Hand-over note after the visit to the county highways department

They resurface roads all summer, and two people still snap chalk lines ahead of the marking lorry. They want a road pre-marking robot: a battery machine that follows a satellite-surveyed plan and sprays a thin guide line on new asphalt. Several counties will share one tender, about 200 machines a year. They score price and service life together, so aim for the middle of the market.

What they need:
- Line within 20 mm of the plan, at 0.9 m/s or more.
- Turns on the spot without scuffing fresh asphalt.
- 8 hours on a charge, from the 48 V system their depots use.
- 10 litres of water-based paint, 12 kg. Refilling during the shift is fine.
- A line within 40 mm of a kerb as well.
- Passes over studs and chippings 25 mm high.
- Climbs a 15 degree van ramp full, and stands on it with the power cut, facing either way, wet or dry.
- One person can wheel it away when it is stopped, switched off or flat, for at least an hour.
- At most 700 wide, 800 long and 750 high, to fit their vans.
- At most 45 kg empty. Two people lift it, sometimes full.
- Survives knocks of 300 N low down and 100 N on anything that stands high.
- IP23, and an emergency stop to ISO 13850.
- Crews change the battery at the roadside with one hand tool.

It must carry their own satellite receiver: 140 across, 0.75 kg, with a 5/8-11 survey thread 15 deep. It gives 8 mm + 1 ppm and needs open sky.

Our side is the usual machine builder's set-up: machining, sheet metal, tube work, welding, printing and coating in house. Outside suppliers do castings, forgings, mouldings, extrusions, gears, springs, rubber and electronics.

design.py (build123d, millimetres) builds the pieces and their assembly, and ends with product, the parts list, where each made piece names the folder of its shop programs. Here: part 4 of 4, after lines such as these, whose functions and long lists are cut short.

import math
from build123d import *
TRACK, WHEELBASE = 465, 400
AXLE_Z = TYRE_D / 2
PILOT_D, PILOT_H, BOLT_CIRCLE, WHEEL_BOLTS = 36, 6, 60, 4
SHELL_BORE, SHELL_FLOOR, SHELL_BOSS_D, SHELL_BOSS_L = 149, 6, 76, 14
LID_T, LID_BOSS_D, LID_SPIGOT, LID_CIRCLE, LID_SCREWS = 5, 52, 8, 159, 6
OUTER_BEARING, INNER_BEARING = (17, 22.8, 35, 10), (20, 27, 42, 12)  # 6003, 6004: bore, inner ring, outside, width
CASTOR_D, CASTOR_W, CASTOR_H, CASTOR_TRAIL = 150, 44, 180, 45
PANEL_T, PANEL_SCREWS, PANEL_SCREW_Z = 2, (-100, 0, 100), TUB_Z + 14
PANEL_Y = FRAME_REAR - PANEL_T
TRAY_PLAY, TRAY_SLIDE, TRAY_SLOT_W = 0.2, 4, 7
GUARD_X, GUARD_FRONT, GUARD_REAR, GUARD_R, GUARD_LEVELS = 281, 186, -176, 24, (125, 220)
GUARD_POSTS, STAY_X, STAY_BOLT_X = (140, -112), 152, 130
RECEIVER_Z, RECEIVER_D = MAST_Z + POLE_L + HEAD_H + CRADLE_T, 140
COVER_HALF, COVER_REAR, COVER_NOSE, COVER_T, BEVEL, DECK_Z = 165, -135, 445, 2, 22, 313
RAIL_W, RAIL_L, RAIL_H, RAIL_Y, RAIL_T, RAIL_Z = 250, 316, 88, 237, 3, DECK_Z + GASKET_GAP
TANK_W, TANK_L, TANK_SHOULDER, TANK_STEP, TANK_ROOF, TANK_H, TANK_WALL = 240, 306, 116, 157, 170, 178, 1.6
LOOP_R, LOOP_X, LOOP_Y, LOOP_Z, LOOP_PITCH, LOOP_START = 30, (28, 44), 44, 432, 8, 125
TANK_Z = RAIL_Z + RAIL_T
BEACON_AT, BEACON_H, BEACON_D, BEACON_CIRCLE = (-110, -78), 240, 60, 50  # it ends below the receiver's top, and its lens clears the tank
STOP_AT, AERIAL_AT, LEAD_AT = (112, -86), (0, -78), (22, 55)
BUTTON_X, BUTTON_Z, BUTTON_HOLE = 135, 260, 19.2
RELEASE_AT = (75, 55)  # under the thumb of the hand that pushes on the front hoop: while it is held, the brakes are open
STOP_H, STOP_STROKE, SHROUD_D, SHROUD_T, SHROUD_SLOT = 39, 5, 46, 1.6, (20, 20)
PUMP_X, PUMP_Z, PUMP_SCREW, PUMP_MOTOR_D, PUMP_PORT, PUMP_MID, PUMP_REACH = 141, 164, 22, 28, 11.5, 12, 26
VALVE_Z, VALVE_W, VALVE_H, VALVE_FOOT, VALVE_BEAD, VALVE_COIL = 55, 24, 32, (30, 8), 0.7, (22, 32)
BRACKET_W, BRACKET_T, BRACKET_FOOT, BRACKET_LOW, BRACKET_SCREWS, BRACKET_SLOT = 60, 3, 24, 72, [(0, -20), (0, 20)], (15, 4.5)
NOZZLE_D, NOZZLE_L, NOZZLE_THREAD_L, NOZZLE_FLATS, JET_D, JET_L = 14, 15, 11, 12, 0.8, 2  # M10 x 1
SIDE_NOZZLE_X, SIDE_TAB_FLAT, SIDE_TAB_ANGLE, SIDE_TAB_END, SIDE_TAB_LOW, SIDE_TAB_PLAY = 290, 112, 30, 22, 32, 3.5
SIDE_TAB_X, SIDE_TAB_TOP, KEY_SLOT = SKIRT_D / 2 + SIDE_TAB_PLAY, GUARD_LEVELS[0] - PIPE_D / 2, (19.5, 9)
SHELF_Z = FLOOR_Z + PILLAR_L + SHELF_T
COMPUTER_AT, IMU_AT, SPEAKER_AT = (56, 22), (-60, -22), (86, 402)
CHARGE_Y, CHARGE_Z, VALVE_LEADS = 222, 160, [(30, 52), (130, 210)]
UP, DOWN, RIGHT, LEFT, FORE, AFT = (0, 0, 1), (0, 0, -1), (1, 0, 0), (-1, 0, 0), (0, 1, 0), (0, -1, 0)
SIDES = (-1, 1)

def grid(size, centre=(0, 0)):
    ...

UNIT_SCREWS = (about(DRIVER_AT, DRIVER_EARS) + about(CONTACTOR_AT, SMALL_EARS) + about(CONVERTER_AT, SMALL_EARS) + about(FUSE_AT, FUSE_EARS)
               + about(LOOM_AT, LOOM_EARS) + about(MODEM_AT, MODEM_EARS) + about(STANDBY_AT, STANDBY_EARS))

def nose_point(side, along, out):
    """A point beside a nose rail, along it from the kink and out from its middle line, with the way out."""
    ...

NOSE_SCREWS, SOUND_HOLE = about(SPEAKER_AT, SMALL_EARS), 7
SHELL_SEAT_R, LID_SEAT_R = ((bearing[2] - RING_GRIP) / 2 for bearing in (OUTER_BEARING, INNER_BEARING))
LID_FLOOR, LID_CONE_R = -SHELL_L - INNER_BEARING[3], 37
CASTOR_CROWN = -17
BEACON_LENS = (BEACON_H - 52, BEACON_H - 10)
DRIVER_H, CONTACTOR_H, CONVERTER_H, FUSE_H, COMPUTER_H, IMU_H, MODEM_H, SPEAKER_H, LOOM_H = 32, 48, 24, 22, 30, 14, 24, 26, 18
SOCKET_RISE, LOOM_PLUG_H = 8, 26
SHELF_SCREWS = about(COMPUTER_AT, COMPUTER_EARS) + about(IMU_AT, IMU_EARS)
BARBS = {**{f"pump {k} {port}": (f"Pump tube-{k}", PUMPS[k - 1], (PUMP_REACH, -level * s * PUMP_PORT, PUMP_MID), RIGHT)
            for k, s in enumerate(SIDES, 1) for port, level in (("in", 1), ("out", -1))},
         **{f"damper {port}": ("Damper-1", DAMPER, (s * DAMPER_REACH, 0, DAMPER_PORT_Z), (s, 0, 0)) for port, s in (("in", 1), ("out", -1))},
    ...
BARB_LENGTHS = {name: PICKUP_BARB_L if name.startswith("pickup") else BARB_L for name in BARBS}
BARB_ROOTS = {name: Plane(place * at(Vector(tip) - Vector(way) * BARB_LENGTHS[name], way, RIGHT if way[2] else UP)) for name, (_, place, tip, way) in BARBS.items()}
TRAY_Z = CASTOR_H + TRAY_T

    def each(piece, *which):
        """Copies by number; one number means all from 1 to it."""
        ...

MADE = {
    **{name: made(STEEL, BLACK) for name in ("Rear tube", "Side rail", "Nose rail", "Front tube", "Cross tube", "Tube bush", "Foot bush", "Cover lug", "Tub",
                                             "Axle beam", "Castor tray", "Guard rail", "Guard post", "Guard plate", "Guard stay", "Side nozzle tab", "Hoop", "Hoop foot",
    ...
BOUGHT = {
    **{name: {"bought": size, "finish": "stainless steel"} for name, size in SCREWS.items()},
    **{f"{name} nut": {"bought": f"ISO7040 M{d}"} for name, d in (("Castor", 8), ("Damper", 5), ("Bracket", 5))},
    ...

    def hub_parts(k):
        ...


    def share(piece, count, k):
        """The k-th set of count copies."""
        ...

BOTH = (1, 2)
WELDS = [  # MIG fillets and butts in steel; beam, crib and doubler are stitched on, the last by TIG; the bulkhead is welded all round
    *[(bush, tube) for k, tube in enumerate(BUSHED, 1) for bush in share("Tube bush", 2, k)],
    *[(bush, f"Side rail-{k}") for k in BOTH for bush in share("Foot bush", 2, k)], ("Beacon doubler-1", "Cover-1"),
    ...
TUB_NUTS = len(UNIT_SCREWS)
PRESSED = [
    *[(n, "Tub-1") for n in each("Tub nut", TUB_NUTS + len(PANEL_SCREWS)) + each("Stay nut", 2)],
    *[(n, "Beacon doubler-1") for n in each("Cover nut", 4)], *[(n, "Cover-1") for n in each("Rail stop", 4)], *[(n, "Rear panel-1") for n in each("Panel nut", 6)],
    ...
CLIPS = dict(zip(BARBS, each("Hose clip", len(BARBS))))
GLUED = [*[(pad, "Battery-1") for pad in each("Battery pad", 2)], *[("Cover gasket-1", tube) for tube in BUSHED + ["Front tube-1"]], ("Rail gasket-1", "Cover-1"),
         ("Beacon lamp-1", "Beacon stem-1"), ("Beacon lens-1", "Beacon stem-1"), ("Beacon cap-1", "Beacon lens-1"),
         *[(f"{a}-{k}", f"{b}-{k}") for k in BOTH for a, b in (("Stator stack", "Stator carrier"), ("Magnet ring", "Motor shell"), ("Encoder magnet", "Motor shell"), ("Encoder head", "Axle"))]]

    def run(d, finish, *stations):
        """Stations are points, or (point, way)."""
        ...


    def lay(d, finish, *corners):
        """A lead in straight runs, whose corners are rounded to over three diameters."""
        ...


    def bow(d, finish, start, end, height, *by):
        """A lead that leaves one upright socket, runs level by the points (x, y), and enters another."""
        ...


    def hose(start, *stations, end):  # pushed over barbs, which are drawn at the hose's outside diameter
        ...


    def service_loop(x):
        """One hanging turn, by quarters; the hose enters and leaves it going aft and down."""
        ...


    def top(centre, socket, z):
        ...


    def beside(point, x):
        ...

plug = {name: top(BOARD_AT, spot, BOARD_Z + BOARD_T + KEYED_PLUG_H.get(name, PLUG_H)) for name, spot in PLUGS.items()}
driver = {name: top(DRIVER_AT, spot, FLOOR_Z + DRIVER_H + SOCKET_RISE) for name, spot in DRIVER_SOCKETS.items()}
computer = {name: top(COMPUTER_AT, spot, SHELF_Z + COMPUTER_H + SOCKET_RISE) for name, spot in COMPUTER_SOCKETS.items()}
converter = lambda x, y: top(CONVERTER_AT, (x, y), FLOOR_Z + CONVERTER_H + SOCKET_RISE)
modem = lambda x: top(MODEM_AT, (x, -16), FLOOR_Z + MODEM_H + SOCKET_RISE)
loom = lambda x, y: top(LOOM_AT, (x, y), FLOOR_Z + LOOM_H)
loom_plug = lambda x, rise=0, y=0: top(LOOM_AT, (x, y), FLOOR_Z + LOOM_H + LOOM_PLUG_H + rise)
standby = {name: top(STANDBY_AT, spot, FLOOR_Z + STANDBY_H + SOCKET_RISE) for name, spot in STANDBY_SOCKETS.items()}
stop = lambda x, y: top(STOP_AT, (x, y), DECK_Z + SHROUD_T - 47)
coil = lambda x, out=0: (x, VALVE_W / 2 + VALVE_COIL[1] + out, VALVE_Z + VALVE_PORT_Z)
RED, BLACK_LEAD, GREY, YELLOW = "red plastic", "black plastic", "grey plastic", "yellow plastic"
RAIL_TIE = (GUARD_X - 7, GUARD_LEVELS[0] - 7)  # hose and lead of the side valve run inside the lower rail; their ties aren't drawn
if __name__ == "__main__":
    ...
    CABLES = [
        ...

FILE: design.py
        bow(3, YELLOW, loom(-27, -4), plug["stop"], 220, (1, 60)), bow(3, YELLOW, loom(27, -4), driver["stop"], 168),
        bow(3, GREY, loom(-35, -4), plug["beacon"], 204, (-2, 150), (2, 96)),
        bow(3, GREY, converter(10, 12), standby["charge"], 196, (84, 128)), bow(3, YELLOW, loom(-27, 4), standby["button"], 177, (-62, 168)),
        bow(4, RED, standby["brakes"], driver["release"], 184),
        *[bow(3, BLACK_LEAD, loom(27 + 8 * k, 4), modem(-20 + 12 * k), 170 - 8 * k) for k in (0, 1)],
        bow(4, BLACK_LEAD, loom(31, 0), computer["receiver"], 242, (66, 90), (66, 50)),
        bow(3, GREY, computer["imu"], top(IMU_AT, (0, 0), SHELF_Z + IMU_H + SOCKET_RISE), 224), bow(4, GREY, computer["modem"], modem(20), 234, (78, 170)),
        *[bow(1.5, core, beside(computer["speaker"], x), top(SPEAKER_AT, (x, -25), TRAY_Z + SPEAKER_H + SOCKET_RISE), 230, (122 + x, 200), (122 + x, 350))
          for x, core in ((-2, RED), (2, BLACK_LEAD))],
        *[lay(3, GREY, plug[pump], (*plug[pump][:2], 232), *by, (s * PUMP_X, -60, 232), (s * PUMP_X, -60, PUMP_Z), (s * PUMP_X, PANEL_Y + 45, PUMP_Z))
          for s, pump, by in ((-1, "left pump", []), (1, "right pump", [(-60, -40, 232)]))],
        lay(4, GREY, plug["valve"], (*plug["valve"][:2], 208), (-112, 30, 208), (-112, 52, 138), (*VALVE_LEADS[0], 138), (*VALVE_LEADS[0], 70), (26, 84, 70), coil(0, 44), coil(0)),
        lay(4, GREY, plug["side valve"], (*plug["side valve"][:2], 252), (*VALVE_LEADS[1], 252), (*VALVE_LEADS[1], 70), (160, GUARD_FRONT - 7, 70), (196, GUARD_FRONT - 7, 106),
            (216, GUARD_FRONT - 7, RAIL_TIE[1]), (250, GUARD_FRONT - 7, RAIL_TIE[1]), (RAIL_TIE[0], 155, RAIL_TIE[1]), (RAIL_TIE[0], 88, RAIL_TIE[1]), coil(SIDE_NOZZLE_X, 16), coil(SIDE_NOZZLE_X)),
        # the cover's loom
        bow(3, GREY, loom_plug(-19), (*BEACON_AT, DECK_Z + BEACON_LENS[0] - 20), 286),
        *[bow(3, BLACK_LEAD, loom_plug(-13 + 2 * s), top(AERIAL_AT, (2 * s, 0), DECK_Z - 12), 280) for s in SIDES], bow(4, BLACK_LEAD, loom_plug(-6), (*LEAD_AT, DECK_Z - 19), 274),
        *[bow(2, YELLOW, loom_plug(3 * k), stop(x, y), 258 - 3 * (y < 0), (100 + 5 * k, -40)) for k, (x, y) in enumerate(grid((10, 28)))],
        *[lay(2.5, RED, loom_plug(16 + 2 * s), loom_plug(16 + 2 * s, 108), (BUTTON_X + 4.75 * s, -20, BUTTON_Z), (BUTTON_X + 4.75 * s, COVER_REAR + 37, BUTTON_Z)) for s in SIDES],
        *[bow(2, YELLOW, loom_plug(9 + 2 * s, y=4), top(RELEASE_AT, (4.75 * s, 0), DECK_Z - 37), 268.5) for s in SIDES],
        run(4, BLACK_LEAD, ((*LEAD_AT, DECK_Z + 3.5), UP), ((18, 52, 400), UP), ((18, 70, 475), (0, 0.5, 1)), ((18, 80, RECEIVER_Z + 7), UP), ((18, 67, RECEIVER_Z + 20), AFT)),
        # paint: tank -> left pump -> middle valve; tank -> right pump -> damper -> tee -> one cock to the middle valve, one to the side valve
        hose("pickup 1", ((8, 99, 502), (1, -0.7, -0.2)), ((30, 66, 481), (0, -1, -0.65)), *service_loop(LOOP_X[0]), ((20, -24, 418), (-0.45, -1, -0.85)),
             ((-30, -146, 295), (-0.1, -0.3, -1)), ((-52, -157, 218), (-0.55, 0, -1)), end="pump 1 in"),
        hose("pickup 2", ((28, 100, 502), (0.8, -0.8, -0.2)), ((45, 66, 481), (0, -1, -0.65)), *service_loop(LOOP_X[1]), ((33, -24, 416), (-0.5, -1, -0.85)),
             ((-8, -142, 295), (0, -0.4, -1)), ((22, -158, 208), (0.7, 0, -1)), end="pump 2 in"),
        hose("pump 1 out", ((-50, -158, 135), (1, 0, -0.4)), ((-4, -155, 106), (0.3, 0.5, -1)), ((-6, -104, 81), (0, 1, -0.25)), end="Y 1"),
        hose("pump 2 out", end="damper in"),
        hose("damper out", ((-5.5, -158, 133.5), (0, -0.3, -1)), end="tee in"),
        hose("tee middle", end="cock 1 in"),
        hose("cock 1 out", ((13, -124, 44), (-0.2, 1, 0)), ((6.5, -72, 70), (0, 1, 0.35)), end="Y 2"),
        hose("tee side", end="cock 2 in"),
        hose("cock 2 out", ((STAY_X, -164, 140), RIGHT), ((215, GUARD_REAR + 7, 132), RIGHT), ((GUARD_X - GUARD_R - 10, GUARD_REAR + 7, 132), RIGHT),
             ((RAIL_TIE[0] - 2, -142, 126), (0, 1, -0.3)), ((RAIL_TIE[0], -92, 104), (0.05, 1, -0.7)), end="side valve"),
    ]

    # ------------------------------------------------------------ order of assembly
    def put(what, way=None, travel=40, **more):
        return {"put": [what] if isinstance(what, str) else what, **({"from": list(way), "travel": travel} if way else {}), **more}

    def group(name, *steps):
        return {"group": name, "steps": list(steps)}

    def motor_steps(k):
        out, back = (SIDES[k - 1], 0, 0), (-SIDES[k - 1], 0, 0)
        one = lambda *names: [f"{name}-{k}" for name in names]
        return [
            group(f"lid {k}", put(one("Motor lid")), put(one("Lid bearing outer", "Lid bearing inner"), out), put(one("Shaft seal"), back),
                  put(share("Brake pin", 3, k), out), put(one("Lid O-ring"), out)),
            group(f"shell {k}", put(one("Motor shell")), put(one("Encoder magnet"), back, 70), put(one("Shell bearing outer", "Shell bearing inner"), back, 70),
                  put(one("Magnet ring"), back, 70)),
            group(f"motor {k}", put(one("Axle")), put(one("Key"), UP), put(one("Stator carrier"), out, 60), put(one("Lead sleeve"), DOWN, 50),
                  put(one("Stator stack", "Stator winding"), out, 60), put(one("Brake body", "Brake rotor"), back, 130), put(share("Brake screw", 3, k), out), put(one("Encoder head"), out),
                  put(f"@lid {k}", back, 110), put(f"@shell {k}", out, 70), put(share("Lid screw", LID_SCREWS, k), back, 110)),
            put(one("Axle grommet"), out), put(f"@motor {k}", out, 110), put(one("Axle clamp"), UP, 90), put(share("Clamp screw", 4, k), UP, 90)]

    def wheel_steps(k):
        out = (SIDES[k - 1], 0, 0)
        return [group(f"wheel {k}", put(f"Wheel-{k}"), put([f"Tyre-{k}", f"Inner tube-{k}"], in_place="opened")),  # levered over the rim's flange
                put(f"@wheel {k}", out, 80), put(f"Hub plate-{k}", out), put(share("Wheel bolt", WHEEL_BOLTS, k), out)]

    def guard_steps(k):
        out, back = (SIDES[k - 1], 0, 0), (-SIDES[k - 1], 0, 0)
        low, high = share("Guard rail", 2, k)
        return [group(f"guard {k}", put(low), put(share("Guard post", 3, k), UP), put(high, UP), put(f"Guard plate-{k}", back), put(share("Guard stay", 2, k), FORE),
                      *[put(each("Skid rib", 2), RIGHT), put("Side valve bracket-1", RIGHT), put("Side nozzle tab-1", RIGHT)] * (k == 2), put(share("Rail plug", 2, k), back, 20)),
                put(f"@guard {k}", path=[[44 * out[0], 0, 0], [44 * out[0], 0, 230]]), put(share("Guard bolt", 2, k), out), put(share("Stay bolt", 2, k), AFT, 20)]

    def valve_steps(k, inlet):
        return [group(f"valve {k}", put(f"Valve-{k}"), put(inlet, AFT), put(f"Nozzle-{k}", DOWN), put(f"Nozzle skirt-{k}", DOWN)),
                put(f"@valve {k}", DOWN, 60), put(share("Valve screw", 2, k), RIGHT, 20)]

    ORDER = [
        put("Rear tube-1"), put("Side rail-1", LEFT), put("Side rail-2", RIGHT), put("Cross tube-1", UP), put("Nose rail-1", UP), put("Nose rail-2", UP),
        put("Front tube-1", UP), put(each("Cover lug", 4), UP), put(each("Foot bush", 4), UP),
        *[put(share("Tube bush", 2, k), way) for k, way in enumerate((AFT, LEFT, RIGHT, *[nose_point(s, 0, 0)[1] for s in SIDES]), 1)],
        group("tub", put("Tub-1"), put(each("Tub nut", TUB_NUTS), DOWN),
              put(each("Tub nut", TUB_NUTS + 1, TUB_NUTS + len(PANEL_SCREWS)) + each("Stay nut", 2), path=[[0, 45, 0], [0, 45, 130]]), put("Axle beam-1", UP, 100),
              put("Bulkhead-1", UP, 100)),
        put("@tub", DOWN), put(each("Gland", 2), DOWN), put(each("Gland nut", 2), UP, 120), put(each("Pump grommet", 2), FORE),
        group("castor", put("Castor tray-1"), put("Battery crib-1", UP), put(each("Tray nut", 2), DOWN), put(["Castor plate-1", "Castor fork-1", "Castor hub-1", "Castor tyre-1"], DOWN),
              put(each("Castor bolt", 4), DOWN, 22), put(each("Castor nut", 4), UP)),
        put("@castor", path=[[0, TRAY_SLIDE, 0], [0, TRAY_SLIDE, -60]]), *[put(share("Tray bolt", 2, k), nose_point(SIDES[k - 1], 0, 0)[1]) for k in BOTH],
        *[step for k in BOTH for step in (group(f"block {k}", put(f"Axle block-{k}"), put(share("Block dowel", 2, k), DOWN)), put(f"@block {k}", UP, 120))],
        put(each("Block bolt", 8), DOWN), *motor_steps(1), *motor_steps(2),
        put("Nozzle bracket-1", DOWN), put(each("Bracket screw", 2), DOWN, 70), put(each("Bracket nut", 2), UP, 120), *valve_steps(1, "Y connector-1"),
        group("panel", put("Rear panel-1"), put(each("Panel nut", 6), FORE),
              *[put([f"Pump {part}-{k}" for part in ("motor", "flange", "head", "tube", "rotor")], AFT, 60) for k in BOTH], put(each("Pump screw", 4), AFT),
              put("Damper-1", AFT), put("Damper nut-1", FORE), put("Rating plate-1", AFT), put(each("Plate screw", 2), AFT)),
        put(["Motor driver-1", "Contactor-1", "Converter-1", "Fuse holder-1", "Loom connector-1", "Standby pack-1"], UP, 130), put("Modem-1", path=[[0, 0, 50], [0, -20, 0], [0, 0, 80]]),
        put(each("Unit screw", len(UNIT_SCREWS)), UP, 130), put("@panel", AFT, 60), put(each("Panel screw", 3) + each("Panel top screw", 3), AFT),
        put("Charge socket-1", path=[[-30, 0, 0], [0, -10, 0], [0, 0, 100]]), put("Charge socket nut-1", RIGHT, 20), put("Charge cap-1", RIGHT, 20),
        put(each("Pillar", 4), UP, 120), put(each("Pillar screw", 4), DOWN),
        group("shelf", put("Shelf-1"), put(each("Shelf nut", 4), DOWN), put(each("Standoff", 4), DOWN)), put("@shelf", UP, 70), put(each("Pillar screw", 5, 8), UP, 70),
        put("Control board-1", UP, 60), put(each("Board screw", 4), UP, 60), put(["Computer-1", "Inertial unit-1", "Speaker-1"], UP, 70),
        put(each("Unit screw", len(UNIT_SCREWS) + 1, len(UNIT_SCREWS + SHELF_SCREWS + NOSE_SCREWS)), UP, 70),
        *wheel_steps(1), *wheel_steps(2), *guard_steps(1), *guard_steps(2), *valve_steps(2, "Hose fitting-1"),
        put("Cover gasket-1", UP), group("doubler", put("Beacon doubler-1"), put(each("Cover nut", 4), DOWN)),
        group("cover", put("Cover-1"), put(each("Rail stop", 4), DOWN, 100), put("@doubler", DOWN, 100), put("Deck grommet-1", UP), put("Rail gasket-1", UP),
              put("Data socket-1", UP), put("Data socket nut-1", DOWN, 100),
              put(["Beacon stem-1", "Beacon lamp-1", "Beacon lens-1", "Beacon cap-1"], UP), put(each("Beacon screw", 4), UP, 15), put("Aerial-1", UP), put("Aerial nut-1", DOWN, 100),
              put(["Power button body-1", "Power button key-1"], AFT, 50), put("Power button nut-1", FORE, 45),
              put(["Release button body-1", "Release button key-1"], UP, 50), put("Release button nut-1", DOWN, 45),
              put("Stop shroud-1", UP), put("Stop seal-1", UP), put(["Stop body-1", "Stop head-1"], UP, 70), put("Stop nut-1", DOWN, 20), put("Stop contacts-1", DOWN, 8)),
        put("@cover", UP, 60), put(each("Cover screw", 2), AFT, 15), put(each("Cover screw", 3, 4), FORE),
        group("hoops", put(each("Hoop", 2)), put(each("Hoop foot", 2), DOWN), put("Mast plate-1", UP)), put("@hoops", UP, 460),
        put(each("Hoop screw", 4), UP, 120),
        put("Mast socket-1", UP), put(each("Socket screw", 4), UP, 80), put("Mast pole-1", UP, 90), put(each("Pole screw", 2), FORE, 20), put("Mast head-1", UP),
        put("Receiver cradle-1", UP), put(each("Cradle screw", 2), AFT, 20), put(["Receiver base-1", "Receiver panel-1", "Receiver band-1", "Receiver dome-1"], UP),
        put("Battery-1", UP, 140), put(each("Battery pad", 2), UP), put("Tank rail-1", UP, 60), put(each("Rail screw", 4), UP, 100),
        put("Tank-1", UP, 280), group("insert", put("Cap insert-1"), put(each("Pickup", 2), UP, 180)), put("@insert", UP, 200), put("Tank cap-1", UP),
        put(["Hose tee-1", *each("Cock", 2)], AFT), *[put(clip, BARB_ROOTS[barb].z_dir, BARB_LENGTHS[barb] + 2) for barb, clip in CLIPS.items()],
        put("Handset-1", path=[[0, 0, 60], [150, 0, 60]]),
    ]

    WHEELS = dict(zip(BOTH, ("left wheel", "right wheel")))
    PUMP_JOINTS = dict(zip(BOTH, ("left pump", "right pump")))
    product = {
        "name": "Road pre-marking robot",
        "yearly": 200,
        "pieces": {**{name: {"folder": name.lower().replace(" ", "_"), **entry} for name, entry in MADE.items()}, **BOUGHT},
        "bodies": {"chassis": ["Rear tube-1"], **{WHEELS[k]: hub_parts(k) for k in BOTH}, "castor fork": ["Castor fork-1"], "castor wheel": ["Castor hub-1", "Castor tyre-1"],
                   **{PUMP_JOINTS[k]: [f"Pump rotor-{k}"] for k in BOTH}, "stop head": ["Stop head-1"], "power key": ["Power button key-1"],
                   "release key": ["Release button key-1"]},
        "joins": [*[[*pair, "weld"] for pair in WELDS], *[[*pair, "press"] for pair in PRESSED], *[[*pair, "glue"] for pair in GLUED],
                  *[[f"Axle-{k}", f"Axle clamp-{k}", "clamp"] for k in BOTH], *[[clip, BARBS[barb][0], "clamp"] for barb, clip in CLIPS.items()],
                  *[[tube, "Cap insert-1", "snap"] for tube in each("Pickup", 2)], ["Tank-1", "Tank rail-1", "rests"],
                  ["Handset-1", "Hoop-1", "rests"], ["Handset-1", "Cover-1", "rests"]],
        "joints": [
            *[{"name": WHEELS[k], "type": "hinge", "on": "chassis", "moves": WHEELS[k], "at": [s * TRACK / 2, 0, AXLE_Z], "axis": LEFT} for k, s in zip(BOTH, SIDES)],
            {"name": "castor swivel", "type": "hinge", "on": "chassis", "moves": "castor fork", "at": [0, WHEELBASE, CASTOR_H + CASTOR_CROWN], "axis": UP},
            {"name": "castor wheel", "type": "hinge", "on": "castor fork", "moves": "castor wheel", "at": [0, WHEELBASE - CASTOR_TRAIL, CASTOR_D / 2], "axis": LEFT},
            *[{"name": PUMP_JOINTS[k], "type": "hinge", "on": "chassis", "moves": PUMP_JOINTS[k], "at": [s * PUMP_X, PANEL_Y - PUMP_MID, PUMP_Z], "axis": (0, s, 0)} for k, s in zip(BOTH, SIDES)],
            {"name": "stop button", "type": "slide", "on": "chassis", "moves": "stop head", "at": [*STOP_AT, DECK_Z + SHROUD_T + STOP_H], "axis": DOWN, "range": [0, STOP_STROKE]},
            {"name": "power button", "type": "slide", "on": "chassis", "moves": "power key", "at": [BUTTON_X, COVER_REAR - 2, BUTTON_Z], "axis": FORE, "range": [0, 2.5]},
            {"name": "release button", "type": "slide", "on": "chassis", "moves": "release key", "at": [*RELEASE_AT, DECK_Z + 2], "axis": DOWN, "range": [0, 2.5]}],
        # the driver ramps speed at 0.5 m/s2 and backs at 0.3 m/s; the inertial unit cuts the torque if the castor lifts, and stops a nose-down run at 10 degrees
        "drives": [
            *[{"joint": WHEELS[k], "by": [f"Stator stack-{k}", f"Magnet ring-{k}"], "rated": 14, "peak": 38, "speed": 360, "brake": True} for k in BOTH],
            *[{"joint": PUMP_JOINTS[k], "by": [f"Pump motor-{k}", f"Pump rotor-{k}"], "rated": 0.05, "peak": 0.12, "speed": 1800, "brake": False} for k in BOTH]],
        "tools": [{"on": "Tank-1", "at": [0, RAIL_Y, TANK_Z + TANK_SHOULDER / 2], "payload_kg": 12}],
        "rolls": {"along": FORE, "wheels": [["left wheel", "Tyre-1"], ["right wheel", "Tyre-2"], ["castor wheel", "Castor tyre-1"]]},
        "carries": [{"on": ["Tank-1"], "newtons": 120}],
        "tolerances": {piece: {"features": [{"at": [r, 0, low + bearing[3] / 2], "size": "JS7"}]}  # N7 of the bearing's outside diameter
                       for piece, r, low, bearing in (("Motor shell", SHELL_SEAT_R, -SHELL_BOSS_L, OUTER_BEARING), ("Motor lid", LID_SEAT_R, LID_FLOOR, INNER_BEARING))},
        "cables": CABLES,
        "order": ORDER,
        "show": [
            {"move": {"power button": 2.5}, "seconds": 0.3}, {"light": True, "seconds": 0.3},
            {"move": {"roll": 600, "left pump": 1440, "right pump": 1440}, "seconds": 2.2, "steady": True},
            {"move": {"roll": 450, "castor swivel": 180}, "seconds": 0.9},
            {"move": {"roll": 250}, "seconds": 0.6},
            {"move": {"roll": 400, "castor swivel": 360}, "seconds": 0.9},
            {"move": {"roll": 1000, "left pump": 2880, "right pump": 2880}, "seconds": 1.4, "steady": True}],
        "spec": {"grams": 36000, "volts": 48, "run_hours": 8, "ip": 23,
                 "loads": [*[{"joint": WHEELS[k], "newton_metres": 38} for k in BOTH],  # the motors' peak; then a lift by two people at the upper guard rails, a heave on the hoops, and knocks
                           *[{"on": f"Guard rail-{2 * k}", "newtons": 250, "way": UP, "at": [s * GUARD_X, 130, GUARD_LEVELS[1]]} for k, s in zip(BOTH, SIDES)],
                           {"on": "Mast plate-1", "newtons": 480, "way": UP}, {"on": "Guard rail-1", "newtons": 300, "way": RIGHT, "at": [-GUARD_X, 0, GUARD_LEVELS[0]]},
                           {"on": "Beacon stem-1", "newtons": 100, "way": FORE, "at": [*BEACON_AT, DECK_Z + BEACON_LENS[0]]},
                           {"on": "Receiver base-1", "newtons": 100, "way": FORE}, {"on": "Valve-1", "newtons": 300, "way": AFT},
                           {"on": "Side nozzle tab-1", "newtons": 300, "way": LEFT, "at": [SIDE_NOZZLE_X + SIDE_TAB_X + BRACKET_T, 0, VALVE_Z]}],
                 "flows": [{"of": "water", "bar": 1, "in": list(BARB_ROOTS[barb].origin), "out": [x, 0, VALVE_Z - NOZZLE_L + 0.5], "bore": JET_D}
                           for barb, x in (("Y 1", 0), ("side valve", SIDE_NOZZLE_X))]},
    }
